We want a remote control toy humanoid robot for our web shop, for children of about six and up, 100,000 sets a year. It should glide over a smooth floor at 0.1 m/s or more, do a shuffling walk with its arms swinging, react to a hand waved at its chest, and play sounds. Head, arms, elbows and thumbs can be posed by hand, and a hand holds a 10 g accessory. The play script has 20 commands, one remote key each. I need the set at 9 dollars or less ex works.

It goes out by post, and returns eat our margin. The robot has to fit 300 mm high, 170 wide and 100 deep, and the set should stay under 600 g with all cells. It travels with its cell inside, so off must mean off, and the boxed set has to survive a 0.8 m drop. Then the children start. Head, shoulders and elbows must take the 0.34 N m torque test of EN 71-1. Feet get pulled apart with 40 N, pushed back with 10 N each while the chest is held, and pressed down with 20 N and shoved along. None of that may break it.

We have transport papers for a 3.7 V lithium cell, so stay with that, and give an hour of play at 2 W average. It charges from the 5 V USB lead we already ship, which has a 2.5 x 0.7 mm barrel plug. The remote takes ordinary AA cells, behind a lid that meets IEC 62115. The maker is a plastic toy moulder with its own toolroom. They won't build a tool with more than one side action, and the line is hand assembly with screwdrivers and small presses, with no fitting or adjusting.

**Design reasoning**

**What moves, and what moves it**

Nine dollars for two devices settles the layout first. A robot that really walks usually has at least four servos in the legs and two more for the arms, and at a dollar or more each they would take most of the money. So I use two brushed motors, one in each boot, each driving a wheel. Both together glide. Pulsed in turn, they pull one boot ahead of the other, and that is the shuffle. Everything else that moves by itself has to take its motion from the legs.

The boots must stay flat while the legs swing. If each leg were one rigid piece swinging 10 degrees, a boot with its wheels 45 mm apart would lift one of them by 45 x sin 10 = 8 mm. So each thigh is a parallelogram: the thigh itself, 54 mm from hip to knee, and a link 11 mm behind it. The lower leg then stays parallel to the torso.

That leaves the torso free to sink forward or back over both boots at once. An acetal crank in each thigh carries a ball 10.5 mm in front of the hip axis, and a rocker in the pelvis joins the two balls, so one leg goes back as the other comes forward. A long arm on the same crank reaches 35.6 mm up to the arm lever. It moves 35.6 x sin 10 = 6.2 mm there, which on a 23 mm lever swings the arm about 15 degrees. The arms need no motor and no wires.

**The boot**

The motor is a 130 size, 20 x 15 x 25 mm, 8,600 rpm free at 3.7 V. Three 35/10 stages and one 20/10 give 85.75 to 1, so the 24 mm wheel turns at 100 rpm and runs at 0.126 m/s.

One wheel carries at most about half the robot's 3.6 N. At a friction of 1 and 12 mm radius its tyre slips at about 22 N mm. The motor gives 3.7 V / 900 rad/s = 4.1 N mm per ampere. At the 0.25 A that its resetting fuse holds, that is 0.25 x 4.1 x 85.75 = 88 N mm before losses. With two thirds of it lost, some 30 N mm are left, still more than the tyre can use, so I need no slip clutch.

A worm would save two stages, but it can't be turned from the wheel. A child who presses with 20 N and shoves puts up to 240 N mm on the axle, and a locked worm would take all of it on its teeth. Spur gears let the motor turn. The same shove is 34 N at the last gear's 7 mm pitch radius, so that stage is module 0.7 and the others 0.5.

The gears are acetal, and the three between motor and axle run on 1.5 mm steel pins. The wheel's axle runs in two sintered bronze bushes, both held by the gearbox. Two screws close the gearbox, and it goes into the boot as one tested unit.

**What children do to the hips**

Feet pulled apart with 40 N, gripped 20 mm above the floor, bend the hip shaft with 40 x 122 = 4,880 N mm. On 4 mm that is 780 MPa. Soft wire would stay bent, so the shaft is 23MnB4, hardened and tempered to the 10.9 class, which yields near 940 MPa. Gripped at the sole, the moment is 40 x 142 = 5,680 N mm and the stress 904 MPa, only 4% below that, and the clips' 3.2 mm grooves lie near the shaft's ends, where the moment is far smaller.

Feet pushed back with 10 N each load two other places. Each rocker ball sees 10 x 54 / 10.5 = 51 N. Each link sees 10 x 88 / 11 = 80 N. A plain acetal strip of 3 x 4.4 mm and 54 long buckles at about 90 N, so the link has a rib along its middle.

**Arms that hold a pose and give way**

Held level, an arm of about 24 g with 10 g in the hand needs some 22 N mm at the shoulder. A spring of 1.1 mm wire, squeezed by 3 mm, presses the shoulder axle on its lever with 39 N. Over two faces at about 4 mm radius and a friction of 0.2, it slips at 60 N mm. The child can pose the arm, and forcing it does no harm until it meets the stop. Squeezed O-rings brake the neck, arm lift, elbow and thumb. They need no adjusting, which screwed friction joints would.

**Seeing, power and wiring**

Radio would work from behind a sofa, but it brings approvals and a dearer chip. Infrared lets one 38 kHz receiver hear the remote and also see a hand, by the echo of two emitters beside it. A black baffle gives each emitter its own tube, so its light can't reach the receiver directly.

Two watts for an hour at 3.7 V is 540 mAh, so I take a 600 mAh pouch, 42 x 25.5 x 6 mm. It lies in the back under a screwed tray, which keeps the cranks and levers off it in a drop. A latching switch under the hexagonal button works a load switch that cuts everything but the charger, whatever the controller does.

Two thin leads run down each leg close to the hip and knee axes, and two go up the hollow neck. All sockets for the leads are on the back of the main board, where a finger reaches them with the torso open. Only the two motor plugs are alike, and each lead reaches only its own side.

**Shells and tools**

At this volume the shells are moulded ABS halves, with 2.2 mm walls on body and legs and 1.6 on head and arms. Gears, wheels, cranks, rocker, links and arm levers are acetal. Two halves of a large shell never shrink quite alike, so one round fit locates each pair, the other spigots sit in slots that point at it, and the screws beside them pass holes 0.4 mm wider than themselves. Two pieces need a side action, the hip frame and the outer upper arm, and each gets one. Upper arms, hand guards, fingers, thumbs and levers are the same on both sides, which saves tools.

The remote is 127 x 87 mm. One silicone mat carries all 20 keys, each with a carbon pill. Two AA cells lie in a hump underneath that tilts the keys toward the player. The lid's M3 screws are captive and run in steel nuts, with the plastic staked over each nut so that the screw can't push it out.

**Putting it together**

Gearboxes go into boots, and boots and thighs onto the hip frame. Legs, arms and head are laid in the torso front, the leads are plugged in with the cell last, and the back closes with five screws. The same five open it for service.

**Check against the brief**

- Size: met standing with its arms down; about 263 high of 300, 146 of 170 over the hands, 81 of 100 over the boots.
- Mass: 510 g by estimate, 370 for the robot and 140 for the remote with cells; to be weighed.
- Speed: 0.126 m/s at the motor's free speed; to be tested under load.
- Shuffle, arm swing, gestures, sounds: drawn, but most of the boards' parts and the firmware aren't in the model yet; the shuffle's timing is to be tested.
- 20 keys: met.
- An hour at 2 W: to be tested; a new cell gives 2.2 Wh / 2 W = 1.1 h, and that margin goes as it ages; an old cell's hour would need a larger pouch.
- 3.7 V and the charging plug: met, with a 3.7 V cell and a 2.5 x 0.7 mm socket. Transport papers go by cell type, so the buyer must be asked whether theirs cover this pouch.
- 10 g in the hand: the shoulder's clutch has 60 N mm against 22. The O-ring joints are to be tested, and so is the hip, which takes the arm's weight through the lever and is held only by the wheels' grip; if it sags, it needs a brake.
- Torque, 0.34 N m: to be tested. The neck's stop lug worries me most. It takes 31 N, about 18 MPa in bending if both head halves share it and 36 if one carries it alone. If it gives, it must grow thicker than 3.2 mm.
- Feet pulled, pushed and shoved: the hip shaft holds by the sums above, but with only 4% to spare if gripped at the sole; if it stays bent in the test, it must be thicker. All else in the legs and hips is to be tested.
- 0.8 m drop: to be tested.
- Off in the post: to be tested in its box; the switch cuts the loads, but its button stands proud of its bezel, so the packing must keep clear of it.
- IEC 62115 lid: designed for it; to be tested.
- One side action, no adjusting: met, with one each on two pieces. Cement, solder and a hot punch go beyond screwdrivers and presses; the maker must agree to them, or those joints change.
- 9 dollars: not costed; parts, mouldings and labour must be priced before release. Two plain motors, infrared, timed moves without encoders and the shared arm pieces serve it.

Two weak spots stay open. Without encoders the robot drifts off a straight line when its motors differ; the buyer has yet to say whether it needs them. The hip linkage has 0.1 mm of play at each running fit and no spring, so the torso rocks a little; a spring must go in if that shows.

design.py (build123d, millimetres) builds the pieces and their assembly, and ends with product, the parts list, where each made piece names the folder of its shop programs. Its other words: bodies: what moves as one, the first standing still; joins: how the copies of a body hold; joints: a tree, each at 0 in the pose drawn; stops: copies that meet at the end of a range; loops: pins that close a linkage; couples: gears, screws, belts and cables; rolls: how it runs on the floor; cables: drawn only; order: each copy with the way it comes from, and how far; show: about six seconds of the product at work; set: formed after fitting; along: threaded on before the wire is fixed; beside: lies by the product; yearly: how many are made in a year; spec: the ratings, loads, sizes and flows of such a product; drives: what moves each axis; tools: tool points with their payload. Part 1 of 4:

FILE: design.py
"""Infrared toy humanoid with a driven wheel in each boot, and its keypad remote."""
import math
from bisect import bisect
from functools import cache
from itertools import accumulate

from build123d import *


# ---------------------------------------------------------------- mouldings and fasteners
WALL, THIN_WALL = 2.2, 1.6  # body and legs; head and arms
SKIN_DRAFT, DRAFT, CORE_DRAFT = 2.0, 1.0, 0.6
SHUT_OFF = 3  # the lean of a window's edge, where the core shuts on the cavity
GATE_ROOM = 0.6  # between a gate's vestige and what moves past it
GRIP = 2.8  # a seat or a pin that must fit is plain for this length, and drafted beyond
FIT, RUN, SLIP, PRESS = 0.15, 0.25, 0.06, 0.06  # on the diameter: running play on steel and on a moulding, play of a peg or pin, and press fit
STRAIN = 0.01  # metal that is pressed in ABS is this share of its diameter tight
CLOSE = 0.1  # running play in the linkage that keeps the torso upright
COVER_GAP, COVER_PEG = 0.12, 2.4  # under a trim, and the pegs that hold it
# Thread-forming screws: diameter, length, pilot, boss, well for the head, and seat above the parting
BIG = dict(d=2.3, length=8, pilot=1.8, boss=5.0, well=4.9, seat=2.4)
SMALL = dict(d=2.0, length=6, pilot=1.55, boss=4.2, well=4.2, seat=1.9)
CAPTIVE = dict(d=3, length=8, thread=3, waist=2, head=5.6, well=6.1, boss=8.4, seat=1.4)  # the battery lid's M3 screws, as IEC 62115 asks
NUT_FLATS, NUT_THICK = 5.5, 2.4  # ISO 4032 M3
LEAD_IN = 0.3  # at the mouth of each bore
SPIGOT, SPIGOT_SLOT = 0.7, 0.25  # each boss stands this far into the other half, and a slotted seat is drawn out this far each way
SHAFT, HIP_SHAFT = 3.0, 4.0
HIP_CLIP, LID_CLIP = dict(groove=3.2, outer=7, gap=2.7, thick=0.6), dict(groove=2, outer=5, gap=1.7, thick=0.4)  # E-rings to DIN 6799 and JIS B 2805
LED_D, LED_LENGTH, LED_LEGS, LED_PITCH, LED_HOLE = 3, 5.2, 4, 2.5, 0.8  # T-1 lamp

# ---------------------------------------------------------------- skeleton
LEG_X, KNEE_Z, HIP_Z = 23, 88, 142
LINK_Y = 11  # the link inside each thigh, which keeps the sole flat
HIP_RANGE, NECK_RANGE, SWING_RANGE = 10, 20, 15
SHOULDER_X, SHOULDER_Z, SPLAY = 36, 207.5, 18
SHOULDER_RANGE, LIFT_RANGE, ELBOW_RANGE, THUMB_RANGE = (-20, 110), 90, 80, 40
ELBOW, WRIST = -32, -68  # down the arm from the shoulder
NECK_Z = 217

# ---------------------------------------------------------------- skins
# A row is: place along the link, its two edges on the parting face, the half shell's height, and the bevel (across, high) at each edge.
BOOT = {  # along y; edges in z; 1 is the outer half, -1 the inner
    1: [(-42, 6, 17, 9, 3, 3), (-40, 3.5, 22, 14.5, 4, 5), (-35, 2, 27.5, 19.5, 4, (9, 8)), (-27, 2, 31, 22, 3.5, (11, 9)), (-12, 2, 33, 22.5, 3, (10, 7)), (26, 2, 33, 22.5, 3, (9, 6)), (35, 2, 30, 20, 3, (8, 5)), (38.5, 4, 25, 16, 3, 4)],
    -1: [(-42, 6, 17, 9, 3, 3), (-40, 3.5, 22, 14, 4, 5), (-35, 2, 27.5, 18.5, 4, (9, 7)), (-27, 2, 31, 21, 3.5, (10, 8)), (-12, 2, 33, 21.7, 3, (8, 6)), (26, 2, 33, 21.7, 3, (8, 6)), (35, 2, 30, 19.5, 3, (8, 5)), (38.5, 4, 25, 16, 3, 4)]}
SHIN = {
    1: [(24, -22, 31, 19.8, (10, 5), 6), (40, -22, 30, 19.3, (10, 5), 6), (55, -21, 26.5, 17, (8, 4), 6), (72, -20, 20, 15.3, (6, 3.5), 5), (81, -19.5, 15, 14.8, (5, 3.5), 4), (84.5, -17, 12, 14, 3.5, 3.5)],
    -1: [(24, -22, 31, 18, (9, 5), 7), (40, -22, 30, 17.3, (9, 5), 7), (55, -21, 26.5, 16.2, (7, 4), 7), (72, -20, 20, 14.8, (6, 3.5), 6), (81, -19.5, 15, 14.4, (5, 3.5), 4), (84.5, -17, 12, 13.8, 3.5, 3.5)]}
INSTEP = [(24, -32, -12, 14, 5, 3), (33.5, -31.5, -12, 13.5, 5, 3), (37, -28.5, -12, 12.5, 5, 3), (41, -24.5, -12, 11, 4, 3), (46, -19, -12, 9, 3, 3)]
THIGH = {
    1: [(89.5, -17, 14, 13.2, 3, 4), (94, -19, 14.5, 14, 3.5, 5), (110, -20.5, 16, 14, 4, 6), (128, -19, 16, 11, 4, 5), (142, -16, 16, 8.5, 3.5, 3.5), (147, -13.5, 13.5, 7.2, 3, 3), (150, -9, 7, 5.6, 3, 3)],
    -1: [(89.5, -17, 14, 13.2, 3, 4), (94, -19, 14.5, 14.5, 3.5, 5), (104, -20.2, 15.6, 14.8, 3.5, 7), (110, -20.5, 16, 14.3, 3.5, 7), (119, -20, 16, 12.2, 3.5, 6), (128, -19, 16, 9.8, 3, 4), (142, -16, 16, 9.8, 3, 2.5), (147, -13.5, 13.5, 9.6, 3, 2.5), (150, -9, 7, 8.5, 3, 3)]}
CHEST = {  # 1 is the front half, -1 the back
    1: [(153.5, -21, 21, 17, 8, 8), (157, -23.5, 23.5, 18.5, 9, 9), (162.5, -21.3, 21.3, 18.5, 8, 8), (167, -23, 23, 20.5, 9, 9), (176, -27.3, 27.3, 23, 11, 11), (184, -29.3, 29.3, 24.7, 11, 11), (191, -29, 29, 25.3, (10, 11), (10, 11)), (204, -24.8, 24.8, 25, (8, 11), (8, 11)), (212, -22.2, 22.2, 22, (7, 9), (7, 9)), (217, -20.4, 20.4, 16.5, 6, 6)],
    -1: [(153.5, -21, 21, 17, 7, 7), (157, -23.5, 23.5, 18.5, 8, 8), (162.5, -21.3, 21.3, 19.5, 6, 6), (167, -23, 23, 21, 7, 7), (176, -27.3, 27.3, 24, 9, 9), (184, -29.3, 29.3, 25.7, 9, 9), (191, -29, 29, 26, 8, 8), (204, -24.8, 24.8, 25.7, 6, 6), (212, -22.2, 22.2, 23, 5, 5), (217, -20.4, 20.4, 17.5, 5, 5)]}
PELVIS = {
    1: [(124.5, -6, 6, 8, 3, 3), (128, -11, 11, 12.5, 4, 4), (136, -12.6, 12.6, 16.5, 4, 4), (148, -12.6, 12.6, 20, 4, 4), (156, -12.6, 12.6, 21, 4, 4), (160.5, -11, 11, 20.3, 4, 4)],
    -1: [(124.5, -6, 6, 8, 3, 3), (128, -11, 11, 13, 4, 4), (136, -12.6, 12.6, 17.5, 3.5, 3.5), (148, -12.6, 12.6, 20, 3.5, 3.5), (156, -12.6, 12.6, 21, 4, 4), (160.5, -11, 11, 20.8, 4, 4)]}
HEAD = {
    1: [(217.3, -15, 15, 21.5, (10, 13), (10, 13)), (221, -17, 17, 24, (11, 14), (11, 14)), (225, -17, 17, 23.5, (10, 13), (10, 13)), (230, -17, 17, 22, (8, 11), (8, 11)), (240, -18, 18, 23, (8, 11), (8, 11)), (249, -17.3, 17.3, 22, (8, 11), (8, 11)), (255.5, -14.5, 14.5, 18, (7, 9), (7, 9)), (260, -10, 10, 12, (5, 6), (5, 6)), (262, -5, 5, 6, 3, 3)],
    -1: [(217.3, -15, 15, 13, 7, 7), (221, -17, 17, 15, 8, 8), (225, -17, 17, 16, 8, 8), (230, -17, 17, 17.5, 8, 8), (240, -18, 18, 20.5, (8, 10), (8, 10)), (249, -17.3, 17.3, 20, (8, 10), (8, 10)), (255.5, -14.5, 14.5, 16.5, (7, 8), (7, 8)), (260, -10, 10, 11, (5, 6), (5, 6)), (262, -5, 5, 6, 3, 3)]}
# The arm's rows run up the arm, measured from the shoulder; the cap's and the guard's edges lie across the arm, the others' fore and aft.
CAP = [(-13, -11, -2, 9, 2.5, 3), (-8, -11, 5, 11.5, 2.5, 4), (-1, -11, 9.7, 12.3, 2.5, 4), (8, -11, 10.7, 12.3, 2.5, 4), (12, -11, 8, 10.5, 2.5, 4), (14, -10, 4.5, 8, 2.5, 3)]
BICEP = [(-25.6, -7, 7, 8.3, 2.5, 2.5), (-23, -9.3, 9.3, 8.7, 3, 3), (-18.5, -9.3, 9.3, 8.7, 3, 3), (-15.5, -6.5, 6.5, 6.5, 2.5, 2.5)]
FOREARM = [(-68, -7.5, 7.5, 6.8, 3, 3), (-62, -9, 9, 7.8, 3.5, 3.5), (-52, -11, 11, 9.8, 4, 4), (-44, -10.5, 11.5, 10, 4, 4), (-39.2, -7.3, 9.5, 9.2, 2.5, 3)]
GUARD = [(-83, -3.5, 10, 9.3, 2.5, 2.5), (-80.5, -8.5, 10.6, 9.8, 3, 2.5), (-75, -10.3, 10, 10, 3, 3), (-71, -8, 8.8, 9.6, 3, 3), (-68.1, -6, 7.5, 8.5, 2.5, 2.5)]

# ---------------------------------------------------------------- lower leg; places are (y, z), heights run outward from the leg's middle
KNEE, KNEE_LINK = (0, KNEE_Z), (LINK_Y, KNEE_Z)
KNUCKLE_R, KNUCKLE_H, EAR_R, EAR_H = 9, 8.7, 8.5, 15.3
ANKLE, ANKLE_D, ANKLE_H = (14, 29), 22, {1: 24, -1: 20.8}
LEG_SCREWS = [(-32, 16), (-11, 50), (9, 72), (20, 45)]
BOOT_STRAP = {  # over the toe, along the outer side and round the heel
    1: [[(-33.5, 19), (-28, 14), (-11, 14), (-6, 10), (26, 10), (31, 13), (44, 13), (44, 19), (29, 19), (24, 15.5), (-4, 15.5), (-9, 19.5), (-26.5, 19.5), (-24.5, 40), (-33.5, 40)]],
    -1: [[(-33.5, 19), (-27, 17), (-24.5, 40), (-33.5, 40)], [(32, 13), (44, 13), (44, 19), (32, 19)]]}
SHIN_PANEL, SHIN_RIBS = [(-4, 47), (14, 47), (17, 52), (9, 71), (-2, 74), (-7, 68)], dict(at=(4, 59), length=12, pitch=5)
RIB_W, RIB_SLANT, RELIEF = 1.8, 35, 0.5  # three slanting ribs on a panel, and how far ribs and plates stand out
LINK_THICK, LINK_EYE, LINK_WAIST, LINK_RIB, LINK_RIB_SPAN = 3, 3.2, 2.2, 6, (16, 44)  # the rib keeps it from buckling
LINK_ROOM, LINK_RELIEF_Z = 0.4, (KNEE_Z + 14, KNEE_Z + 23)  # between the link and the thigh's rear wall, which is relieved inside where it leans in toward the knee
SLEEVE_D, SLEEVE_BORE, SLEEVE_LENGTH, SLEEVE_PINCHED, LEG_SLEEVE = 4, 2, 6, 3.4, (1, 72)  # pinched between two halves, it relieves a pair of leads
KNEE_PIN, LINK_PIN, IDLER_PIN, GEAR_PIN = (SHAFT, 24), (SHAFT, 12), (2, 32), (1.5, 14)

# ---------------------------------------------------------------- drive in the boot
WHEEL, WHEEL_D, WHEEL_H, WHEEL_W, RIM_D, TYRE_W = (22, 12), 24, -4.3, 8, 20.4, 7
IDLER, IDLER_D, IDLER_W = (-23, 6), 12, 12
WHEEL_WINDOW, IDLER_WINDOW, WINDOW_Z = 10.1, 6.3, (0.5, 5.3)  # the half lengths of their openings in the sole, and the heights between which these are cut
MOTOR, MOTOR_FACE, MOTOR_RPM = (-7, 17), 9, 8600
CAN_D, CAN_FLATS, CAN_LENGTH, MOTOR_SHAFT, MOTOR_TAG = 20, 15, 25, 2, (8, 2.5)  # 130-size motor
MODULE, PINION_TEETH, GEAR_TEETH, SHIFT, BACKLASH, ROOT_FILLET = 0.5, 10, 35, 0.3, 0.08, 0.3  # the fillet is in modules
LAST_MODULE, AXLE_TEETH, LAST_SHIFT = 0.7, 20, 0.15  # coarser, so that the tyre slips before a tooth yields when a child pushes the robot along
STAGE, LAST_STAGE = MODULE * (PINION_TEETH + GEAR_TEETH) / 2, LAST_MODULE * (PINION_TEETH + AXLE_TEETH) / 2
RATIO = (GEAR_TEETH / PINION_TEETH) ** 3 * AXLE_TEETH / PINION_TEETH
THIRD_GEAR_ANGLE = 122  # from the wheel's axle
GEAR_H, PINION_W, GEAR_W = (9.3, 6.3, 3.3), (3.2, 3.2, 3.9), 2  # where each compound gear begins, and its two widths
MOTOR_PINION_H, MOTOR_PINION_W, AXLE_GEAR_H, AXLE_GEAR_W = 11, 4, 3.2, 3.5
PINION_GATE_R, PIN_GATE_D = 1.55, 0.9  # the pin gate on the motor pinion's end face
AXLE_GEAR_GROOVE = (2.9, 4.6)  # cored out between hub and rim
CASE_SPLIT, CASE_TOP, CASE_WALL, CASE_FLOOR, CASE_LUG = 3, 16.6, 1.3, 5.3, 2
CASE_FILLET, CRADLE_RING, CRADLE_SIDE = 0.7, -6, (8.85, 7.2)  # inside the case's roof; where the motor's cradle opens, and half its width and height beyond
CASE_SCREWS, GEARBOX_SCREWS = [(-8.5, 34.5), (22, 35)], [(-18.7, 20), (30, 23.5)]  # into the boot, and from the lid into the case
GEAR_PIN_H, BUSH_D, BUSH_LENGTH, BUSH_BOSS, TYRE_STRETCH = (1.65, 1.65, 1), 5, 3, 7.6, 0.5
AXLE_LENGTH, AXLE_END, AXLE_NOSE, AXLE_JOURNAL, JOURNAL_H, JOURNAL_BUSH_D = 21, 12.8, 2.5, 2, 9.6, 4
CAN_POST, CAN_POST_ANGLES = 2.4, (72, 125, -72, -125)  # four posts centre the motor's front, and with it the pinion

# ---------------------------------------------------------------- thigh and hip
HIP, HIP_LINK = (0, HIP_Z), (LINK_Y, HIP_Z)
THIGH_SCREWS = [(-4, 110), (-4, 130)]  # under the panel
THIGH_PANEL = [(-8, 101.5), (3, 101.5), (7.5, 107), (7.5, 138), (3, 146), (-7, 146), (-12, 138), (-15, 107)]
THIGH_PANEL_RIB = [(-6, 106), (1, 106), (3, 109), (3, 136), (0, 141), (-5, 141), (-7.5, 136), (-9.5, 109)]
THIGH_PANEL_THICK, THIGH_PEGS, THIGH_DIMPLE = 2.0, [(-3, 119.5), (-7, 137.5)], (-2, 137)
THIGH_HOOKS, HOOK_W, HOOK_THICK, HOOK_BARB, HOOK_H = [((7.5, 120), 0), ((-13.7, 120.4), 174.5)], 4.4, 1.2, 0.5, 4.6  # place on the panel's edge and outward direction
THIGH_INNER_H, THIGH_PLATE_Z, THIGH_PLATE_W = 9.8, (101, 140), 12
WIRE_HOLE, WIRE_HOLE_D = (3.5, 133.3), 5
CRANK_X, CRANK_THICK, CRANK_HUB, CRANK_KEY, CRANK_END = 6.3, 2.4, 9, 6.4, 17.5
ROCKER_Y, ROCKER_THICK, ROCKER_BOSS = -10.5, 2.6, 5.6
ROCKER_OUTLINE = [(3.5, -6.3), (8.6, -4.4), (8.6, 4.4), (3.5, 6.3)]  # right half
BALL_D, BALL_NECK, BALL_STALK, CRANK_TIP, CRANK_PIN_ROOT = 4.8, 3.8, 4.8, 2.5, 4.6
HIP_SHAFT_LENGTH, LINK_SHAFT_LENGTH, CLIP_GROOVE_W = 56, 54, HIP_CLIP["thick"] + 0.1
FRAME_PEG, FRAME_PEG_Z, FRAME_PEG_END, FRAME_EYE, FRAME_WEB = 3, 152.5, 15, 2, 2.4

# ---------------------------------------------------------------- torso; places are (x, z), heights run forward
TORSO_SCREWS, PELVIS_SCREW, PELVIS_SCREW_LENGTH = [(13, 211), (-13, 211), (13.5, 160.5), (-13.5, 160.5)], (0, 131), 12
NECK_D, NECK_FLANGE, NECK_RING, NECK_GROOVE, NECK_RING_Z = 12, 7.5, (9.5, 1.5), 9.7, 215.8  # the O-ring, squeezed by 15%, brakes the neck
NECK_LUG_R, NECK_LUG = (9.6, 12.2), 1.6  # the stop beside it, and half its width
PORT_Z, PORT_PITCH, PORT_D, SIDE_PORT_D, PORT_BAR = 193.5, 8.7, 7.4, 6, 2.4
PORT_TOP, SIDE_PORT_TOP = 27.8, 26.3
BAFFLE_R, BAFFLE_ROOF, SENSOR_H, MAIN_H, BOARD = 5, 22.8, 17.6, 12.5, 1.0
WINDOW_D, WINDOW_FLANGE, WINDOW_WALL, EMITTER_H, KEY_PLAY = 5.5, 6.6, 1, 19.6, 0.35
STANDBY, STANDBY_SIZE, STANDBY_TOP, POWER, POWER_FLATS, POWER_TOP = (0, 204), 6.6, 27.6, (0, 174.5), 7.6, 25.8
POWER_BEZEL, POWER_BEZEL_H = 11.2, 1.6
POWER_FLANGE, POWER_FLANGE_H = 9, (19.9, 20.9)
TACT = dict(size=6, body=3.5, height=5, stem=3.5, travel=0.25)  # 6 x 6 x 5 tact switch
LATCHING = dict(size=5.8, body=5.5, height=10, stem=3, travel=1.8)  # 5.8 x 5.8 push-on, push-off switch
SENSOR_SCREWS, MAIN_SCREWS = [(8.8, 204), (-8.8, 204)], [(10.5, 176), (-10.5, 176), (16.8, 187.5), (-16.8, 187.5)]
SENSOR_BOARD = [(14.3, 181), (14.3, 193.5), (11.4, 208)]  # right half
MAIN_BOARD, BOARD_LEDGE = [(16, 167), (21, 178), (21, 189), (17.2, 192.4), (12.8, 206)], (13.5, 16.2, 199.6, 201.2)  # right half, and the ledge under each upper corner
# Top-entry sockets on the main board's back: pitch, width beyond the outer pins, depth, height, and height with the plug in
JST_SH, JST_PH = dict(pitch=1, ends=3, deep=2.9, high=4.25, mated=6.3), dict(pitch=2, ends=3.9, deep=4.5, high=6, mated=8)
LEAD_D = 0.8  # 28 AWG over its insulation, the thickest that a JST SH contact takes
PLUGS = {"Sensor": (JST_SH, 6, [(0, 202.4)]), "Cell": (JST_PH, 3, [(-5.4, 195.6)]), "Eye": (JST_SH, 3, [(6, 195.6)]), "Back": (JST_SH, 5, [(0, 186)]), "Motor": (JST_SH, 2, [(12.3, 170.4), (-12.3, 170.4)])}  # kind, ways and places
SENSOR_PADS, SENSOR_PAD_PITCH, EYE_PADS, EYES = (0, 183.2), 1.5, (0, 226.5), [(5.5, 243), (-5.5, 243)]
CHEST_PLATE = [(6.5, 181), (14.5, 184), (21.5, 193.5), (19.5, 204), (17.5, 213), (9, 211), (5, 209.8)]  # right half
CHEST_RIDGE = [(3.5, 182), (5.5, 188), (5, 198), (5.4, 209.4)]
PECTORAL = [(6.6, 185.3), (13.3, 186.8), (19, 194), (17.4, 203.5), (15.8, 210.3), (6.6, 208)]
CHEST_PEGS, PLATE_THICK = [(11.5, 185.8), (-11.5, 185.8), (7.5, 208.3), (-7.5, 208.3)], 1.2
PLATE_LAND, PLATE_LAND_X = [(-20.3, 190), (-10, 190), (-10, 214), (-16.8, 214), (-19.4, 206), (-20.3, 197)], (15, 23)  # (y, z); blunts the back of each side edge to a land of 0.5
BELLY = [(4.5, 163.5), (9, 168), (9.5, 175), (5.5, 180)]
WAIST_TRIM, WAIST_PEGS = [(10.5, 166), (15, 163.8), (31, 164.5), (31, 179.5), (23.5, 175.5), (11.5, 170.5)], [(13.5, 168), (17.5, 169.5)]
PELVIS_COVER, PELVIS_PEGS = [(4, 136.5), (7, 142), (7, 153), (5, 157)], [(4, 147), (-4, 147)]
PELVIS_PLATES = [[(2.8, 138.5), (5.2, 142.5), (5.2, 149)], [(4.8, 150.5), (3.4, 155.3)]]  # right halves
BACK_PANEL = [(0, 165.5), (7.5, 172), (13.5, 186), (19, 191), (19, 197), (15, 202.5)]  # right half
BACK_BAR, BACK_BAR_H, BACK_STUDS, STUD_D = (12.5, 203.8, 207.6), 1.6, [(0, 171), (14.5, 195.5), (-14.5, 195.5)], 2.8
BACK_BELT, BACK_PELVIS = [(4, 164.3), (31, 164.5), (31, 173), (10, 169.8)], [(4.5, 138), (7.5, 143), (7.5, 151), (5.5, 154)]
SPEAKER, SPEAKER_D, SPEAKER_Y, SPEAKER_RIM, SPEAKER_DEPTH, SPEAKER_CLAMP = (0, 192), 27, 21.8, 1.8, 4.3, (15.5, 188.7)
CELL_W, CELL_L, CELL_T, CELL_Z, CELL_Y, CELL_PLAY = 25.5, 42, 6, 185.6, 13.5, 0.3  # a 602540 pouch with its protection board folded on
TRAY_WALL, TRAY_RIM, TRAY_RIM_Z, TRAY_SCREWS = 1.2, 3, (168, 198), [(0, 161.4), (0, 209.8)]
PAD_SIZE, PAD_THICK, PAD_CORNER = 14, 1.5, 2  # squeezed by a third between the cell and the speaker's magnet
SOCKET, SOCKET_D, SOCKET_Y, LAMP, LAMP_Y = (18.8, 181.2), 5.5, 24.8, (17, 174), 17.4  # 2.5 x 0.7 barrel socket
WASHER_HEAD_D, WASHER_SCREW_LENGTH = 7, 5
CLUTCH_SCREW = dict(d=2.6, length=6, pilot=2.1, washer=9)

# ---------------------------------------------------------------- head
VISOR = [(7, 230.5), (10.8, 232.2), (12.2, 240), (13, 250.8)]  # right half
VISOR_WALL, VISOR_FILLET, EYE_H, HEAD_SCREW_LENGTH, NECK_SLEEVE_Z = 1.4, 0.9, 11, 8, 215.5
VISOR_TABS = [[(4, 250), (8, 250), (8, 252.4), (4, 252.4)], [(-8, 250), (-4, 250), (-4, 252.4), (-8, 252.4)], [(-4, 228.9), (4, 228.9), (4, 231.2), (-4, 231.2)]]
HEAD_SCREWS = [(8, 225), (-8, 225), (0, 253.6)]
EYE_BOARD = [(10.8, 222), (10.8, 249), (3, 256.4)]  # right half
HEAD_EAR_Z, CREST_W = 239, 12
HEAD_EAR = [(0, 14), (8, 14), (8, 18), (6.8, 19.3), (4.2, 19.6), (3.7, 20.3), (0, 20.6)]
JAW = [(5, 225.5), (20, 221), (20, 226), (6, 229.3)]
CHIN_BADGE, CHIN_PEGS = [(3.6, 219), (3.6, 222.5), (2.2, 225)], [(0, 222)]

# ---------------------------------------------------------------- arm; x runs out along the shoulder's axis, z up the arm
CAP_PAD, CAP_STEP = [(-8, -4), (1, -3.5), (4.5, 1), (4.5, 7.5), (2, 9.5), (-8, 9.5)], [(-9.2, -7.5), (1.5, -6), (6.8, 0.3), (6.8, 8.6), (3.3, 11.4), (-9.2, 11.4)]
CAP_PIN, STEM = (-2, 9.8), 4.5
STEM_END, STEM_WALL = -17.3, 2.2
ARM_PIN, ARM_RING, RING_SQUEEZED, RING_GROOVE_W = 4.3, (4, 1.5), 1.15, 2  # O-rings, squeezed by 23%, brake the lift (one on each cheek) and the elbow (one round its pin)
AXLE_HEAD, AXLE_FACE, AXLE_HEAD_THICK, AXLE_STEM, SPRING_SEAT, SPRING_FITTED = 11, -9.1, 1.8, 6.4, -16.4, 7
LEVER_HUB, LEVER_BARREL, LEVER_STEP, LEVER_X, LEVER_THICK, LEVER_ARM, LEVER_PIN = 10, 13, -14.3, -26, 2, 23, 3
BEARING_RIB, BEARING_SPAN, THRUST_RING, THRUST_FACE = (-21.8, -20.2), (-8.6, 9.5), 15, -11.15  # the lever's inner bearing, and the ring that the cap runs on
SPRING_D, SPRING_WIRE, SPRING_FREE, SPRING_COILS = 8.8, 1.1, 10, 2.5  # 39 N, so the clutch slips at about 60 N mm
CLUTCH_LUG, CLUTCH_LUG_H = 40, 1.5  # degrees, and its height
ELBOW_R, ELBOW_H, ELBOW_EAR_R, ELBOW_EAR_H = 6.5, 4.5, 6, 8.6
ELBOW_STOP_R, ELBOW_STOP = (3.4, 5.2), 45  # the stop lug's radii and its degrees
BICEP_SCREW, FOREARM_SCREW, WRIST_NECK, WRIST_HEAD = (0, -20.5), (0, -57), 2.5, 4
FOREARM_PANEL, FOREARM_RIBS = [(-3, -62), (3, -62), (5, -52), (5, -44), (-5, -44), (-5, -52)], dict(at=(0, -51.5), length=6.5, pitch=3.8)
GUARD_FLAP = [(8, -79), (8.2, -87), (6.4, -93), (8.4, -93.6), (10.9, -87), (10.2, -79)]
FINGERS_BACK = [(-6, -100.5), (0.5, -98.5), (4.5, -93), (6.6, -86), (6.6, -79.4)]
FINGERS_PALM = [(1.5, -79.4), (1.5, -81), (2.8, -81), (2.8, -85.5), (1.2, -91), (-1.5, -95), (-7, -96.6), (-8.5, -98.3)]
FINGERS_W, GUARD_PIN, GUARD_PEG = 14, (4.6, -73.5), 2
THUMB, THUMB_KNUCKLE, THUMB_TIP, THUMB_W, THUMB_PIN, THUMB_TAIL = (-5, -78.3), (-9.3, -85), (-6.3, -91), 7, 2.8, 4.2
THUMB_HUB, THUMB_RING, THUMB_GROOVE, THUMB_GROOVE_W = 3.1, (2.5, 1), 4.3, 1.4  # the O-ring is squeezed by a quarter

# ---------------------------------------------------------------- remote; z runs up from the underside of its body
REMOTE_AT, REMOTE_TURN, REMOTE_TILT = (88, -82), -24, 12.5
REMOTE_RIM = [(27.5, -36), (31, -42.5), (57, -42.5), (63.5, -34), (59, 0), (54, 12.5), (57, 30), (49, 44)]  # right half
REMOTE_FACE = [(44, -31), (51, -20), (44.5, 31), (41.5, 37)]
REMOTE_SPLIT, REMOTE_TOP, REMOTE_FRONT = 7.3, 14.5, -42
REMOTE_WALL, REMOTE_FILLET = 1.8, 0.9
REMOTE_BOARD_Z, REMOTE_BOARD, MAT, FACE_Z, KEY_TOP = 7.6, 1.2, 1.0, 11.6, 15.8
REMOTE_SCREWS = [(55, -34), (-55, -34), (50.2, 29.5), (-50.2, 29.5)]
FACE_PINS, REMOTE_POSTS = [(38, -12), (-38, -12)], [(x, y) for x in (-37, -15, 15, 37) for y in (-27, -8)] + [(39, 22), (-39, 22)]
CLUSTER, KEY_PITCH, KEY_ROW, MID_ROW, MID_KEY_X = (26, 12.5), 15, -22.2, -11.7, 22.4
KEY = [(-6.3, -4), (6.3, -4), (6.3, 4), (-6.3, 4)]
KEY_CENTRE = [(-4.4, -4.7), (4.4, -4.7), (4.4, 4.7), (-4.4, 4.7)]
KEY_UP = [(-4.8, 6.6), (4.8, 6.6), (9.8, 12.6), (7.5, 16), (-7.5, 16), (-9.8, 12.6)]
KEY_SIDE = [(6.3, -5.2), (11.3, -11.2), (15, -8), (15, 8), (11.3, 11.2), (6.3, 5.2)]
KEY_STOP = [(-6, -4), (6, -4), (8.4, 0), (6, 4), (-6, 4), (-8.4, 0)]
KEY_DEMO = [(-6.5, 14), (6.5, 14), (8.5, 17), (6, 23.7), (-6, 23.7), (-8.5, 17)]
KEY_PROGRAM = [(0, 0), (7.3, 5), (7.3, 12), (-7.3, 12), (-7.3, 5)]
POCKET_X, POCKET_Y, POCKET_ROOF, AA_D, AA_LENGTH, AA_Z = 27.6, (-1.5, 28.5), 6, 14.3, 50.3, -1.3  # two AA (IEC LR6) cells
AA_Y, LID_SCREW_X, LID_SCREW_Z = (6.2, 20.8), 35.3, -6
LID_NUT_Z = -2.1
STAKE_D, STAKE_PILOT, STAKE_LIP = 8, 4, 0.85  # the hot punch that closes each nut's pocket, its pilot, and the lip that it leaves on the nut
CONTACT_T, CONTACT_W, CONTACT_FOOT, TAB_W, TAB_HOLE = 0.3, 8, -5.5, 1.6, 2
CELL_SPRING_D, CELL_SPRING_WIRE, CELL_SPRING_FREE, CELL_SPRING_COILS = 4.5, 0.4, 8, 3  # 3.3 to 5 N on the shortest and the longest cell
CELL_SPRING_FITTED = round(2 * (POCKET_X - CONTACT_T) - AA_LENGTH, 1)
WEB, WEB_SPREAD, WEB_TOP, PILL_D, KEY_TRAVEL, VENT_ROWS = 0.5, 28, 2.6, 4, 0.7, (KEY_ROW, MID_ROW, 3, 11, 22)  # the skirt on which each key rides
PILL_THICK = 0.5
LAMP_FLANGE_Y = 38.3  # the infrared lamp's tip lies 0.5 inside the rim

# ================================================================ shapes that all mouldings are built from
# Features are placed on a parting plane by two coordinates in it and by heights from it.
SIDE, FRONT, TOP = Plane.YZ, Plane.XZ, Plane.XY  # heights run to +x, to -y and to +z
STEEL = {"core": [], "cavity": []}  # what each half of the mould must form, for the toolmaker


def tan(angle):
    return math.tan(math.radians(angle))


def tight(d):
    return d * (1 - STRAIN)


def polar(r, angle, about=(0, 0)):
    return about[0] + r * math.cos(math.radians(angle)), about[1] + r * math.sin(math.radians(angle))


def rect(a0, a1, s0, s1):
    return [(a0, s0), (a1, s0), (a1, s1), (a0, s1)]


def both(half):
    """An outline from its right half, given from the bottom up."""
    return half + [(-a, s) for a, s in half[::-1] if a]


def pair(*spots):
    return [(k * a, s) for a, s in spots for k in (1, -1)]


def other_side(points):
    return [(-a, s) for a, s in points[::-1]]


def moved(points, by, angle=0):
    return [polar(math.hypot(a, s), math.degrees(math.atan2(s, a)) + angle, by) for a, s in points]


def inset(points, by):
    """A counter-clockwise polygon with every side moved inward."""
    out = []
    for p, q, r in zip(points[-1:] + points, points, points[1:] + points[:1]):
        m, n = (Vector(u[1] - v[1], v[0] - u[0]).normalized() for u, v in ((p, q), (q, r)))
        shift = (m + n) * (by / (1 + m.dot(n)))
        out.append((q[0] + shift.X, q[1] + shift.Y))
    return out


def corners(points, r):
    """The circles that round a counter-clockwise polygon's corners; hollow corners get a negative radius."""
    turns = [math.copysign(r, (q[0] - p[0]) * (t[1] - q[1]) - (q[1] - p[1]) * (t[0] - q[0])) for p, q, t in zip(points[-1:] + points, points, points[1:] + points[:1])]
    return [(*inset(points, turn)[k], turn) for k, turn in enumerate(turns)]


def belt(circles):
    """The outline that a belt takes round these circles, counter-clockwise."""
    ways = [math.degrees(math.atan2(b[1] - a[1], b[0] - a[0]) - math.acos((a[2] - b[2]) / math.dist(a[:2], b[:2]))) for a, b in zip(circles, circles[1:] + circles[:1])]
    edges = []
    for k, (c, d) in enumerate(zip(circles, circles[1:] + circles[:1])):
        sweep = (ways[k] - ways[k - 1]) % 360 - 360 * (c[2] < 0)
        edges.append(Edge.make_three_point_arc(*(polar(c[2], ways[k - 1] + sweep * f, c) for f in (0, 0.5, 1))))
        edges.append(Edge.make_line(polar(c[2], ways[k], c), polar(d[2], ways[k], d)))
    return Wire(edges)


def slab(plane, shape, h0, h1, draft=DRAFT, r=0):
    """A prism with this outline (points, or circles for a belt) at height h0, which narrows by the draft toward h1."""
    shape = corners(shape, r) if r else shape
    wire = lambda by: belt([(a, s, radius - by) for a, s, radius in shape]) if len(shape[0]) == 3 else Wire.make_polygon(inset(shape, by))
    if not draft:
        return Solid.extrude(Face(plane.offset(h0) * wire(0)), plane.z_dir * (h1 - h0))
    return Solid.make_loft([plane.offset(h0) * wire(0), plane.offset(h1) * wire(abs(h1 - h0) * tan(draft))], ruled=True)


def peg(plane, at, d, h0, h1, draft=DRAFT):
    """A round post, d across at height h0, which narrows by the draft toward h1."""
    base, length = Plane(plane.from_local_coords((*at, h0)), plane.x_dir.rotate(Axis((0, 0, 0), plane.z_dir), 100), plane.z_dir * (h1 - h0)), abs(h1 - h0)
    return Solid.make_cone(d / 2, d / 2 - length * tan(draft), length, base) if draft else Solid.make_cylinder(d / 2, length, base)


def bore(plane, at, d, mouth, level, floor):
    """A cored hole that is d across at this level, and narrows from its mouth to its floor."""
    return peg(plane, at, d + 2 * abs(level - mouth) * tan(CORE_DRAFT), mouth, floor, CORE_DRAFT)


def lead_in(plane, at, d, mouth, way):
    """The chamfer at the mouth of a hole that runs this way from it."""
    return peg(plane, at, d + 2 * LEAD_IN + 0.2, mouth - way * 0.1, mouth + way * (LEAD_IN + 0.15), 45)


def rims(part, d):
    """The edges of a part's bores of this diameter, from the lowest up."""
    return part.edges().filter_by(GeomType.CIRCLE).filter_by(lambda edge: abs(2 * edge.radius - d) < 0.001).sort_by(Axis.Z)


def edges_at(body, plane, level):
    return body.edges().filter_by(lambda edge: all(abs(plane.to_local_coords(edge @ t).Z - level) < 0.001 for t in (0, 0.5, 1)))


def rounded(body, plane, level, r):
    """A prism or a room with the edges at this height rounded."""
    return body.fillet(r, edges_at(body, plane, level))


def rooted(post, level, way, r):
    """A wall or a boss with a fillet at its root; it stands this way along z from a face at that level."""
    joined = post + slab(TOP, rect(-99, 99, -99, 99), level, level - way * 0.5, 0)
    joined = joined.fillet(r, edges_at(joined, TOP, level).filter_by(lambda edge: max(map(abs, edge.center())) < 98))
    return joined & slab(TOP, rect(-98, 98, -98, 98), level, level + way * 40, 0)


def gripping(plane, at, d, h0, h1, draft=CORE_DRAFT):
    """A seat or a pin that is plain from h0, and then narrows by the draft toward h1."""
    end = h0 + math.copysign(GRIP, h1 - h0)
    return peg(plane, at, d, h0, end, 0) + peg(plane, at, d, end, h1, draft)


def notch(plane, outline, side, depth):
    """An opening in a half shell's wall that has this outline at its floor, and widens toward the parting face so that the steel shuts off."""
    return slab(plane, outline, side * depth, -side, -SHUT_OFF)


def spindle(plane, shape, low, high, at=0, draft=DRAFT, r=0):
    """A prism that is widest on the parting plane at height at, and is drafted both ways."""
    return slab(plane, shape, at, high, draft, r) + slab(plane, shape, at, low, draft, r)


def turned(profile, at=Plane.XY, angle=360):
    """A profile of (radius, height) revolved about the plane's normal, starting from its x direction."""
    return at * Solid.revolve(Face(Wire.make_polygon([(r, 0, z) for r, z in profile])), angle, Axis.Z)


def sector(plane, about, r0, r1, start, end, h0, h1):
    base = Plane(plane.from_local_coords((*about, 0)), plane.x_dir.rotate(Axis((0, 0, 0), plane.z_dir), start), plane.z_dir)
    return turned(rect(r0, r1, h0, h1), base, end - start)


def stop_slot(plane, about, r, pin, start, end, h0, h1):
    """The curved slot in which a pin at radius r goes from start to end, and no further."""
    margin = math.degrees(math.asin(pin / 2 / r))
    return sector(plane, about, r - pin / 2 - 0.2, r + pin / 2 + 0.2, start - margin, end + margin, h0, h1)


def through(rows, s):
    """The row at s, on curves that pass through the given rows and never overshoot them."""
    s = min(max(s, rows[0][0]), rows[-1][0])
    k = min(bisect([r[0] for r in rows], s), len(rows) - 1) - 1
    rate = lambda i: [(v - u) / (rows[i + 1][0] - rows[i][0]) for u, v in zip(rows[i], rows[i + 1])]
    slope = lambda i: [2 * p * q / (p + q) if p * q > 0 else 0 for p, q in zip(rate(max(i - 1, 0)), rate(min(i, len(rows) - 2)))]
    step = rows[k + 1][0] - rows[k][0]
    t = (s - rows[k][0]) / step
    return [(1 + 2 * t) * (1 - t) ** 2 * a + t * (1 - t) ** 2 * step * p + t * t * (3 - 2 * t) * b + t * t * (t - 1) * step * q for a, b, p, q in zip(rows[k], rows[k + 1], slope(k), slope(k + 1))]


def hull(plane, rows, side, wall=0.0, soft=3.0, crown=0.08, lying=False, count=20):
    """One half of a sculpted link, lofted through its rows, with bevels rounded over soft (0: all round) and a crowned face.
    With a wall it is the room inside, which runs past the parting face; a negative wall grows it. lying: the rows run along the plane's first axis."""
    rows = [(*r[:4], *(v for c in r[4:] for v in (c if isinstance(c, tuple) else (c, c)))) for r in rows]
    lean, floor = tan(SKIN_DRAFT), -1.5 * bool(wall)

    @cache
    def sides(s):
        _, a0, a1, h, p0, q0, p1, q1 = through(rows, s)
        h -= crown * (a1 - a0 - p0 - p1) / 2
        points = [Vector(a, v) for a, v in ((a0, 0), (a0 + lean * (h - q0), h - q0), (a0 + p0, h), (a1 - p1, h), (a1 - lean * (h - q1), h - q1), (a1, 0))]
        return [(Vector(u.Y - v.Y, v.X - u.X).normalized(), (u + v) / 2) for u, v in zip(points, points[1:])]

    def polygon(s):
        near = [(sides(round(s + wall * f, 2)), wall * math.sqrt(1 - f * f)) for f in (-0.95, -0.8, -0.6, -0.3, 0, 0.3, 0.6, 0.8, 0.95)]
        lines = [(n, (min if wall > 0 else max)(n.dot(there[k][1]) - by for there, by in near)) for k, (n, _) in enumerate(sides(round(s, 2)))]
        lines = [(Vector(0, -1), -floor), *lines, (Vector(0, -1), -floor)]
        cross = lambda m, d, n, e: Vector(d * n.Y - e * m.Y, m.X * e - n.X * d) / (m.X * n.Y - m.Y * n.X)
        for k in (2, 4):  # a bevel keeps some width
            lines[k] = lines[k][0], min(lines[k][1], lines[k][0].dot(cross(*lines[k - 1], *lines[k + 1])) - 0.35)
        points = [cross(*u, *v) for u, v in zip(lines, lines[1:])]
        return [*points[:3], (points[2] + points[3]) / 2 + Vector(0, crown * (points[3].X - points[2].X) / 2), *points[3:]]

    def section(s):
        points = polygon(s)
        flank = lambda p, q: p + (q - p) * min(soft / (q - p).length, 1 / 3)
        poles = [points[0], *(v for p, q, r in zip(points, points[1:], points[2:]) for v in ((flank(q, p), q, flank(q, r)) if soft else (q,))), points[-1]]
        shear = lean * (max(0, 1 - (s - first) / 4) - max(0, 1 - (last - s) / 4))  # the end faces have draft too
        poles = [plane.from_local_coords((*(p.X, s + shear * p.Y)[::-1 if lying else 1], side * p.Y)) for p in poles]
        return Wire([Edge.make_bspline(poles, [0] * 3 + list(range(len(poles) - 2)) + [len(poles) - 3] * 3, 3), Edge.make_line(poles[-1], poles[0])])

    first, last = rows[0][0] + wall, rows[-1][0] - wall
    fine = [first + (last - first) * k / 60 for k in range(61)]
    shapes = [polygon(s) for s in fine]
    run = [0, *accumulate(math.hypot(fine[1] - fine[0], 1.5 * max((p - q).length for p, q in zip(u, v))) for u, v in zip(shapes, shapes[1:]))]
    steps = [(min(bisect(run, at), 60) - 1, at) for at in (run[-1] * k / (count - 1) for k in range(count))]
    return Solid.make_loft([section(fine[k] + (fine[1] - fine[0]) * (at - run[k]) / (run[k + 1] - run[k])) for k, at in steps])


def height(body, plane, at, side):
    """How far a body's outside lies from the parting plane at that place."""
    hits = body.find_intersection_points(Axis(plane.from_local_coords((*at, 0)), plane.z_dir))
    return max(side * plane.to_local_coords(point).Z for point, _ in hits)


def patch(skin, plane, side, shape, proud, r=1.0, base=2):
    """A raised panel that follows the skin."""
    return skin(side, -proud) & slab(plane, shape, side * base, side * 32, CORE_DRAFT, r)


def slant_ribs(skin, proud, at, length, pitch):
    """Three slanting ribs on a panel that stands this proud of an outer half."""
    return [patch(skin, SIDE, 1, moved(rect(-length / 2, length / 2, -RIB_W / 2, RIB_W / 2), (at[0], at[1] + k * pitch), RIB_SLANT), proud + RELIEF, 0.7) for k in (-1, 0, 1)]


def hollow(rooms, *features):
    """Hollows the part, and leaves these bosses and ribs standing in it."""
    room = rooms[0].fuse(*rooms[1:]) if rooms[1:] else rooms[0]
    add(room.cut(*features) if features else room, mode=Mode.SUBTRACT)


def cut(*tools, steel=None):
    """Takes these away; steel names the half of the mould that forms them."""
    if steel:
        STEEL[steel] += tools
    add(list(tools), mode=Mode.SUBTRACT)


def boss(plane, at, side, d, hole, tip=0, level=0):
    """A hollow post that stands on the wall and ends at the height tip; its hole has its size at that level, or else just inside the tip."""
    post = peg(plane, at, d, side * (tip or -2), side * 32, -CORE_DRAFT) - bore(plane, at, hole, -3 * side, side * (level or tip + GRIP), side * 33)
    return post - lead_in(plane, at, hole, side * tip, side) if level else post


def bosses(plane, spots, side, screw):
    return [boss(plane, at, side, screw["boss"], screw["pilot"]) for at in spots]


def spigots(plane, spots, side, screw):
    return [peg(plane, at, screw["boss"] - 0.8, 0, -side * SPIGOT, 0) - peg(plane, at, screw["pilot"] + 0.2, -1, 1, 0) for at in spots]


def tubes(plane, spots, side, screw, tip=0):
    return [peg(plane, at, screw["well"] + 2.4, side * (tip or -2), side * 32, -CORE_DRAFT) for at in spots]


def spigot_seat(plane, at, side, screw, datum):
    d = screw["boss"] - 0.7
    if datum in (None, at):
        return peg(plane, at, d, -side, side * (SPIGOT + 0.1), 0)
    along = math.degrees(math.atan2(at[1] - datum[1], at[0] - datum[0]))
    return slab(plane, [(*polar(k * SPIGOT_SLOT, along, at), d / 2) for k in (1, -1)], -side, side * (SPIGOT + 0.1), 0)


def screw_wells(plane, spots, side, screw, seat=None, datum=None):
    """Wells for the heads, holes for the shanks, and, on the parting face, seats for the spigots.
    datum: the one round fit that locates two large halves; the other seats are slots that point at it, and the holes are wider, so the halves may shrink unequally."""
    floor, play = screw["seat"] if seat is None else seat, 0.4 if datum else 0.2
    cut(*[peg(plane, at, screw["well"], side * floor, side * 34, -CORE_DRAFT) for at in spots], steel="cavity")
    cut(*[peg(plane, at, screw["d"] + play, side * (floor - 2.6), side * (floor + 0.5), 0) for at in spots])
    if seat is None:
        cut(*[spigot_seat(plane, at, side, screw, datum) for at in spots])


def cover(skin, plane, shape, thick, pegs, r=1.5, legs=()):
    """A trim that lies on the skin of the half on side 1, with pegs, and the legs of any hooks, that go into it."""
    tips = [height(skin(1), plane, at, 1) - WALL - 0.8 for at in pegs]
    add(patch(skin, plane, 1, shape, COVER_GAP + thick, r, base=0.6))
    hollow([skin(1, -COVER_GAP)], *[peg(plane, at, COVER_PEG, tip, 34, 0) for at, tip in zip(pegs, tips)], *legs)


def peg_holes(skin, plane, pegs, play=SLIP):
    return [peg(plane, at, COVER_PEG + play, height(skin(1), plane, at, 1) - 2.5 * WALL, 34, 0) for at in pegs]


# ================================================================ legs; the left one is drawn, about its own middle plane
BUSH_H = WHEEL_H + WHEEL_W / 2 + 0.2  # the face that the wheel runs against


@cache
def boot(side, wall=0):
    return hull(SIDE, BOOT[side], side, wall, soft=4, crown=0.04, lying=True, count=24)


@cache
def shin(side, wall=0):
    return hull(SIDE, SHIN[side], side, wall, soft=2.5, count=14)


@cache
def thigh(side, wall=0):
    return hull(SIDE, THIGH[side], side, wall, soft=2.5, crown=0.08 * (side > 0), count=24)


def lower_leg_body(side, wall=0):
    """Boot, shin and instep, with the ankle disc and the knee's knuckle."""
    floor = -1.5 * side * bool(wall)
    recess = peg(SIDE, KNEE, 2 * (EAR_R + 0.5 + wall), side * (KNUCKLE_H - wall), side * 20, -DRAFT)
    knuckle = [(*KNEE, KNUCKLE_R - wall), (LINK_Y - 2.5, KNEE_Z - 8, 3.5 - wall), (*KNEE_LINK, 4.8 - wall)]
    return [boot(side, wall), shin(side, wall) - recess, hull(SIDE, INSTEP, side, wall, soft=2, count=10), slab(SIDE, knuckle, floor, side * (KNUCKLE_H - wall)),
            peg(SIDE, ANKLE, ANKLE_D - 2 * wall, side * 10, side * (ANKLE_H[side] - wall), 3)]


def lower_leg_half(side):
    """Shin and boot are one moulding; the knee and the link behind it keep the sole flat. The link's pin is pressed in the outer half, and its other end sits in the inner."""
    cheek, seat = LINK_THICK / 2 + 0.2, tight(SHAFT) if side > 0 else SHAFT + SLIP
    with BuildPart() as half:
        add(lower_leg_body(side))
        add([patch(boot, SIDE, side, strap, 0.7, base=0) for strap in BOOT_STRAP[side]])
        add([patch(shin, SIDE, side, SHIN_PANEL, 0.6), *slant_ribs(shin, 0.6, **SHIN_RIBS)] if side > 0 else [])
        inside = [peg(SIDE, KNEE, 6.5, -2 * side, side * KNUCKLE_H, -DRAFT), boss(SIDE, KNEE_LINK, side, 6.2, SHAFT - 0.8, cheek),
                  boss(SIDE, IDLER, side, 5, IDLER_PIN[0] + SLIP, IDLER_W / 2 + 0.3, IDLER_PIN[1] / 2),
                  slab(SIDE, moved(rect(-3.2, 6.2, -0.8, 0.8), LEG_SLEEVE), -2 * side, side * 16, -CORE_DRAFT)]
        if side > 0:
            inside += bosses(SIDE, LEG_SCREWS, side, BIG) + [boss(SIDE, at, side, BIG["boss"], BIG["pilot"], CASE_SPLIT + CASE_LUG) for at in CASE_SCREWS]
        else:
            inside += tubes(SIDE, LEG_SCREWS, side, BIG)
        hollow(lower_leg_body(side, WALL) + [gearcase_block(-0.2)] * (side > 0), *inside)
        cut(bore(SIDE, KNEE, SHAFT + CLOSE, -side, side * KNUCKLE_H, side * 10), gripping(SIDE, KNEE_LINK, seat, side * (LINK_PIN[1] + FIT) / 2, 0, -CORE_DRAFT), steel="core")
        cut(lead_in(SIDE, KNEE_LINK, seat, side * cheek, side))
        cut(peg(SIDE, ANKLE, 15, side * (ANKLE_H[side] - 0.6), side * 26, 0) - peg(SIDE, ANKLE, 11, 0, side * 27, 0))
        wheel_well = WHEEL_W / 2 - WHEEL_H + 0.4 if side < 0 else 0.6
        cut(slab(SIDE, rect(2.5, 18, KNEE_Z - 3.6, KNEE_Z + 12), -side, side * cheek, 0),  # for the link and the wires
            notch(SIDE, rect(IDLER[0] - IDLER_WINDOW, IDLER[0] + IDLER_WINDOW, *WINDOW_Z), side, IDLER_W / 2 + 0.3),
            notch(SIDE, rect(WHEEL[0] - WHEEL_WINDOW, WHEEL[0] + WHEEL_WINDOW, *WINDOW_Z), side, wheel_well), steel="core")
        cut(peg(TOP, (0, LEG_SLEEVE[0]), SLEEVE_PINCHED, LEG_SLEEVE[1] - 2, LEG_SLEEVE[1] + 2, 0), steel="core")
        if side > 0:
            add(spigots(SIDE, LEG_SCREWS, side, BIG) + spigots(SIDE.offset(CASE_SPLIT + CASE_LUG), CASE_SCREWS, side, BIG))
            cut(slab(SIDE, rect(WHEEL[0] - 4, WHEEL[0] + 4, 3.8, 5.4), 0, GEAR_H[2] + PINION_W[2] + 0.5, CORE_DRAFT), steel="core")  # under the axle's gear
        else:
            screw_wells(SIDE, LEG_SCREWS, side, BIG, datum=KNEE_LINK)
    return half.part


@cache
def make_left_lower_leg_outer():
    return lower_leg_half(1)


@cache
def make_left_lower_leg_inner():
    return lower_leg_half(-1)


def thigh_body(side, wall=0):
    return [thigh(side, wall), peg(SIDE, KNEE, 2 * (EAR_R - wall), side * 2, side * (EAR_H - wall))]

def at_hooks(inward, outward, grow, h0, h1, draft):
    """A block at each of the panel's hooks, measured from the panel's edge."""
    return [slab(SIDE, moved(rect(inward, outward, -HOOK_W / 2 - grow, HOOK_W / 2 + grow), at, angle), h0, h1, draft) for at, angle in THIGH_HOOKS]


def thigh_half(side):
    with BuildPart() as half:
        add([*thigh_body(side), thigh(side, -0.7) & slab(SIDE, rect(-25, -10, *THIGH_PLATE_Z), 0, side * THIGH_PLATE_W / 2, SKIN_DRAFT)])
        inside = [boss(SIDE, KNEE, side, 6.2, SHAFT + SLIP, 5, KNEE_PIN[1] / 2)]
        if side > 0:
            inside += tubes(SIDE, THIGH_SCREWS, side, BIG) + [boss(SIDE, HIP, side, HIP_SHAFT + 3.2, HIP_SHAFT + CLOSE, 1.5, HIP_SHAFT_LENGTH / 2 - LEG_X)]
            inside += at_hooks(-0.2, 1.5, 0, HOOK_H + 0.1, 14, -CORE_DRAFT)  # the hooks catch behind these ribs
        else:
            inside += bosses(SIDE, THIGH_SCREWS, side, BIG) + [peg(SIDE, HIP, HIP_SHAFT + 3.4, 2, -12, -DRAFT), slab(SIDE, [(*HIP, 5.6), (0, HIP_Z + 5, 2.5)], CRANK_END - LEG_X + 1.8, -12, -DRAFT)]
        hollow(thigh_body(side, WALL), *inside)
        cut(peg(SIDE, KNEE, 11.5, side * (EAR_H - 0.6), side * 20, 0) - peg(SIDE, KNEE, 7.5, 0, side * 21, 0))
        link_slots = [slab(SIDE, rect(7, 20, z0, z1), -side, side * (LINK_THICK / 2 + 0.8), 0) for z0, z1 in ((KNEE_Z, KNEE_Z + 15), (HIP_Z - 9, HIP_Z + 5.5))]
        cut(notch(SIDE, rect(-10.8, 20, KNEE_Z - 12, KNEE_Z + 7.8), side, KNUCKLE_H + 0.3), steel="core")
        cut(*link_slots, steel="core")
        cut(slab(SIDE, rect(LINK_Y, LINK_Y + LINK_WAIST + LINK_ROOM, *LINK_RELIEF_Z), -side, side * (LINK_THICK / 2 + 0.6), CORE_DRAFT), steel="core")
        if side > 0:
            screw_wells(SIDE, THIGH_SCREWS, side, BIG)
            cut(stop_slot(SIDE, HIP, LINK_Y, SHAFT, -HIP_RANGE - 1, HIP_RANGE + 1, 2, LINK_SHAFT_LENGTH / 2 - LEG_X + 0.3))  # the link shaft is trapped between the two thighs
            cut(*peg_holes(thigh, SIDE, THIGH_PEGS), *at_hooks(-HOOK_THICK - HOOK_BARB - 0.3, 0.02, 0.15, HOOK_H - 0.5, 20, -SHUT_OFF), steel="cavity")
        else:
            add(spigots(SIDE, THIGH_SCREWS, side, BIG))
            key = CRANK_KEY / 2  # the crank's square wedges in it without play
            cut(slab(SIDE, moved(rect(-key, key, -key, key), HIP), CRANK_END - LEG_X + 0.2, -12, -CORE_DRAFT, 0.7), steel="cavity")
            cut(bore(SIDE, HIP, HIP_SHAFT + CLOSE, 1, CRANK_END - LEG_X, -8), peg(SIDE, WIRE_HOLE, WIRE_HOLE_D, -6.5, -12, 0), stop_slot(SIDE, HIP, LINK_Y, SHAFT, -HIP_RANGE, HIP_RANGE, -12, -5))
    return half.part


@cache
def make_left_thigh_outer():
    return thigh_half(1)


@cache
def make_left_thigh_inner():
    return thigh_half(-1)


@cache
def make_left_thigh_panel():
    """It hides the thigh's screws. Two pegs locate it; a blade pushed in beside each of its two hooks lets it go."""
    tip = HOOK_H - 1.4
    legs = [face & flank for face, flank in zip(at_hooks(-HOOK_THICK, 1, 1, tip, 20, -CORE_DRAFT), at_hooks(-3, 2, 0, tip, 20, -SHUT_OFF))]
    with BuildPart() as panel:
        add(patch(thigh, SIDE, 1, THIGH_PANEL_RIB, THIGH_PANEL_THICK + 0.8))
        cover(thigh, SIDE, THIGH_PANEL, THIGH_PANEL_THICK, THIGH_PEGS, legs=legs)
        add(at_hooks(-HOOK_THICK + 0.1, HOOK_BARB, -0.1, HOOK_H, tip + 0.1, 25))
        cut(peg(SIDE, THIGH_DIMPLE, STUD_D, height(thigh(1), SIDE, THIGH_DIMPLE, 1) + THIGH_PANEL_THICK, 20, 0))
    return panel.part


def make_leg_link():
    """The fourth bar of the leg's parallelogram; it lies along x from its lower eye"""
    length = HIP_Z - KNEE_Z
    with BuildPart() as link:
        with BuildSketch():
            with Locations((0, 0), (length, 0)):
                Circle(LINK_EYE)
            Rectangle(length, 2 * LINK_WAIST, align=(Align.MIN, Align.CENTER))
            with Locations((0, 0), (length, 0)):
                Circle((SHAFT + CLOSE) / 2, mode=Mode.SUBTRACT)
        extrude(amount=LINK_THICK / 2, both=True)
        add(spindle(TOP, rect(*LINK_RIB_SPAN, -1, 1), -LINK_RIB / 2, LINK_RIB / 2))
        chamfer(rims(link, SHAFT + CLOSE), LEAD_IN)
    return link.part


# ================================================================ the drive in each boot
def meeting(a, ra, b, rb):
    """The upper place that lies ra from a and rb from b."""
    d = math.dist(a, b)
    return polar(ra, math.degrees(math.atan2(b[1] - a[1], b[0] - a[0]) + math.acos((ra * ra + d * d - rb * rb) / (2 * ra * d))), a)


FIRST_GEAR, THIRD_GEAR = polar(STAGE, 0, MOTOR), polar(LAST_STAGE, THIRD_GEAR_ANGLE, WHEEL)
GEARS = [FIRST_GEAR, meeting(FIRST_GEAR, STAGE, THIRD_GEAR, STAGE), THIRD_GEAR]


def mesh_angles():
    """How the pinion, the three gears and the axle's gear stand when their teeth mesh."""
    angles, centres = [0], [MOTOR, *GEARS, WHEEL]
    for a, b, teeth in zip(centres, centres[1:], [GEAR_TEETH] * 3 + [AXLE_TEETH]):
        way = math.degrees(math.atan2(b[1] - a[1], b[0] - a[0]))
        angles.append(way + 180 - (180 - (way - angles[-1]) * PINION_TEETH) / teeth)
    return angles


def toothed(teeth, shift, module=MODULE):
    """The face of an involute gear of 20 degrees, with filleted roots and a tooth on +x."""
    pitch, fillet_r = module * teeth / 2, ROOT_FILLET * module
    base, root, tip = pitch * math.cos(math.radians(20)), pitch - module * (1.25 - shift), pitch + module * ((1 if shift > 0 else 0.9) + shift)
    involute = lambda r: math.tan(math.acos(base / r)) - math.acos(base / r)
    half = lambda r: math.degrees((module * (math.pi / 2 + 2 * shift * tan(20)) - BACKLASH / 2) / (2 * pitch) + involute(pitch) - involute(max(r, base)))
    flank = [(root + fillet_r * (1 - math.sin(t)), half(root) + math.degrees(fillet_r * (1 - math.cos(t)) / root)) for t in (math.pi / 2, math.pi / 4, 0)] + [(r, half(r)) for r in (base, (base + tip) / 2, tip)]
    edges = []
    for k in range(teeth):
        up, down, following = ([polar(r, 360 * n / teeth + way * angle) for r, angle in flank] for n, way in ((k, -1), (k, 1), (k + 1, -1)))
        edges += [Edge.make_three_point_arc(*up[:3]), Edge.make_line(*up[2:4]), Edge.make_three_point_arc(*up[3:]), Edge.make_line(up[5], down[5]),
                  Edge.make_three_point_arc(*down[:2:-1]), Edge.make_line(down[3], down[2]), Edge.make_three_point_arc(*down[2::-1]), Edge.make_line(down[0], following[0])]
    return Face(Wire(edges))


def make_motor_pinion():
    with BuildPart() as pinion:
        extrude(toothed(PINION_TEETH, SHIFT), MOTOR_PINION_W)
        Cylinder((MOTOR_SHAFT - PRESS) / 2, 3 * MOTOR_PINION_W, mode=Mode.SUBTRACT)
        chamfer(rims(pinion, MOTOR_SHAFT - PRESS)[0], LEAD_IN)
    return pinion.part


def compound(pinion, width):
    with BuildPart() as gear:
        extrude(pinion, width)
        extrude(Plane.XY.offset(width) * toothed(GEAR_TEETH, -SHIFT), GEAR_W)
        Cylinder((GEAR_PIN[0] + 0.1) / 2, 4 * width, mode=Mode.SUBTRACT)
        chamfer(rims(gear, GEAR_PIN[0] + 0.1)[0], LEAD_IN)
    return gear.part


def make_compound_gear():
    return compound(toothed(PINION_TEETH, SHIFT), PINION_W[0])


def make_third_gear():
    return compound(toothed(PINION_TEETH, LAST_SHIFT, LAST_MODULE), PINION_W[2])


def make_axle_gear():
    hub, rim = AXLE_GEAR_GROOVE
    with BuildPart() as gear:
        extrude(toothed(AXLE_TEETH, -LAST_SHIFT, LAST_MODULE), AXLE_GEAR_W)
        Cylinder((AXLE_NOSE - PRESS) / 2, 3 * AXLE_GEAR_W, mode=Mode.SUBTRACT)
        cut(turned([(hub, 0), (rim, 0), (rim - 0.1, AXLE_GEAR_W / 2), (hub + 0.1, AXLE_GEAR_W / 2)]))
        chamfer(rims(gear, AXLE_NOSE - PRESS)[0], LEAD_IN)
    return gear.part


def can(grow, h0, h1, draft):
    """The section of a 130 motor, grown all round."""
    flat, r = CAN_FLATS / 2 + grow, CAN_D / 2 + grow
    return peg(SIDE, MOTOR, 2 * r, h0, h1, draft) & slab(SIDE, moved(rect(-flat, flat, -r - 2, r + 2), MOTOR), h0, h1, draft)


def case_outline(by=0):
    front = MOTOR[0] - CAN_FLATS / 2 - 1.6
    circles = [(front + 3, CASE_FLOOR + 3, 3), (WHEEL[0] + 6, CASE_FLOOR + 3, 3), (WHEEL[0] + 1.5, WHEEL[1] + 1, 7.9), (*GEARS[2], 11), (*GEARS[1], 11), (front + 4, MOTOR[1] + 7.5, 4)]
    return [(y, z, r - by) for y, z, r in circles]


def case_lugs(h0, h1):
    return [slab(SIDE, [(*at, 3.2), ((3 * at[0] + GEARS[1][0]) / 4, at[1] - 6, 4)], h0, h1, 0) for at in CASE_SCREWS]
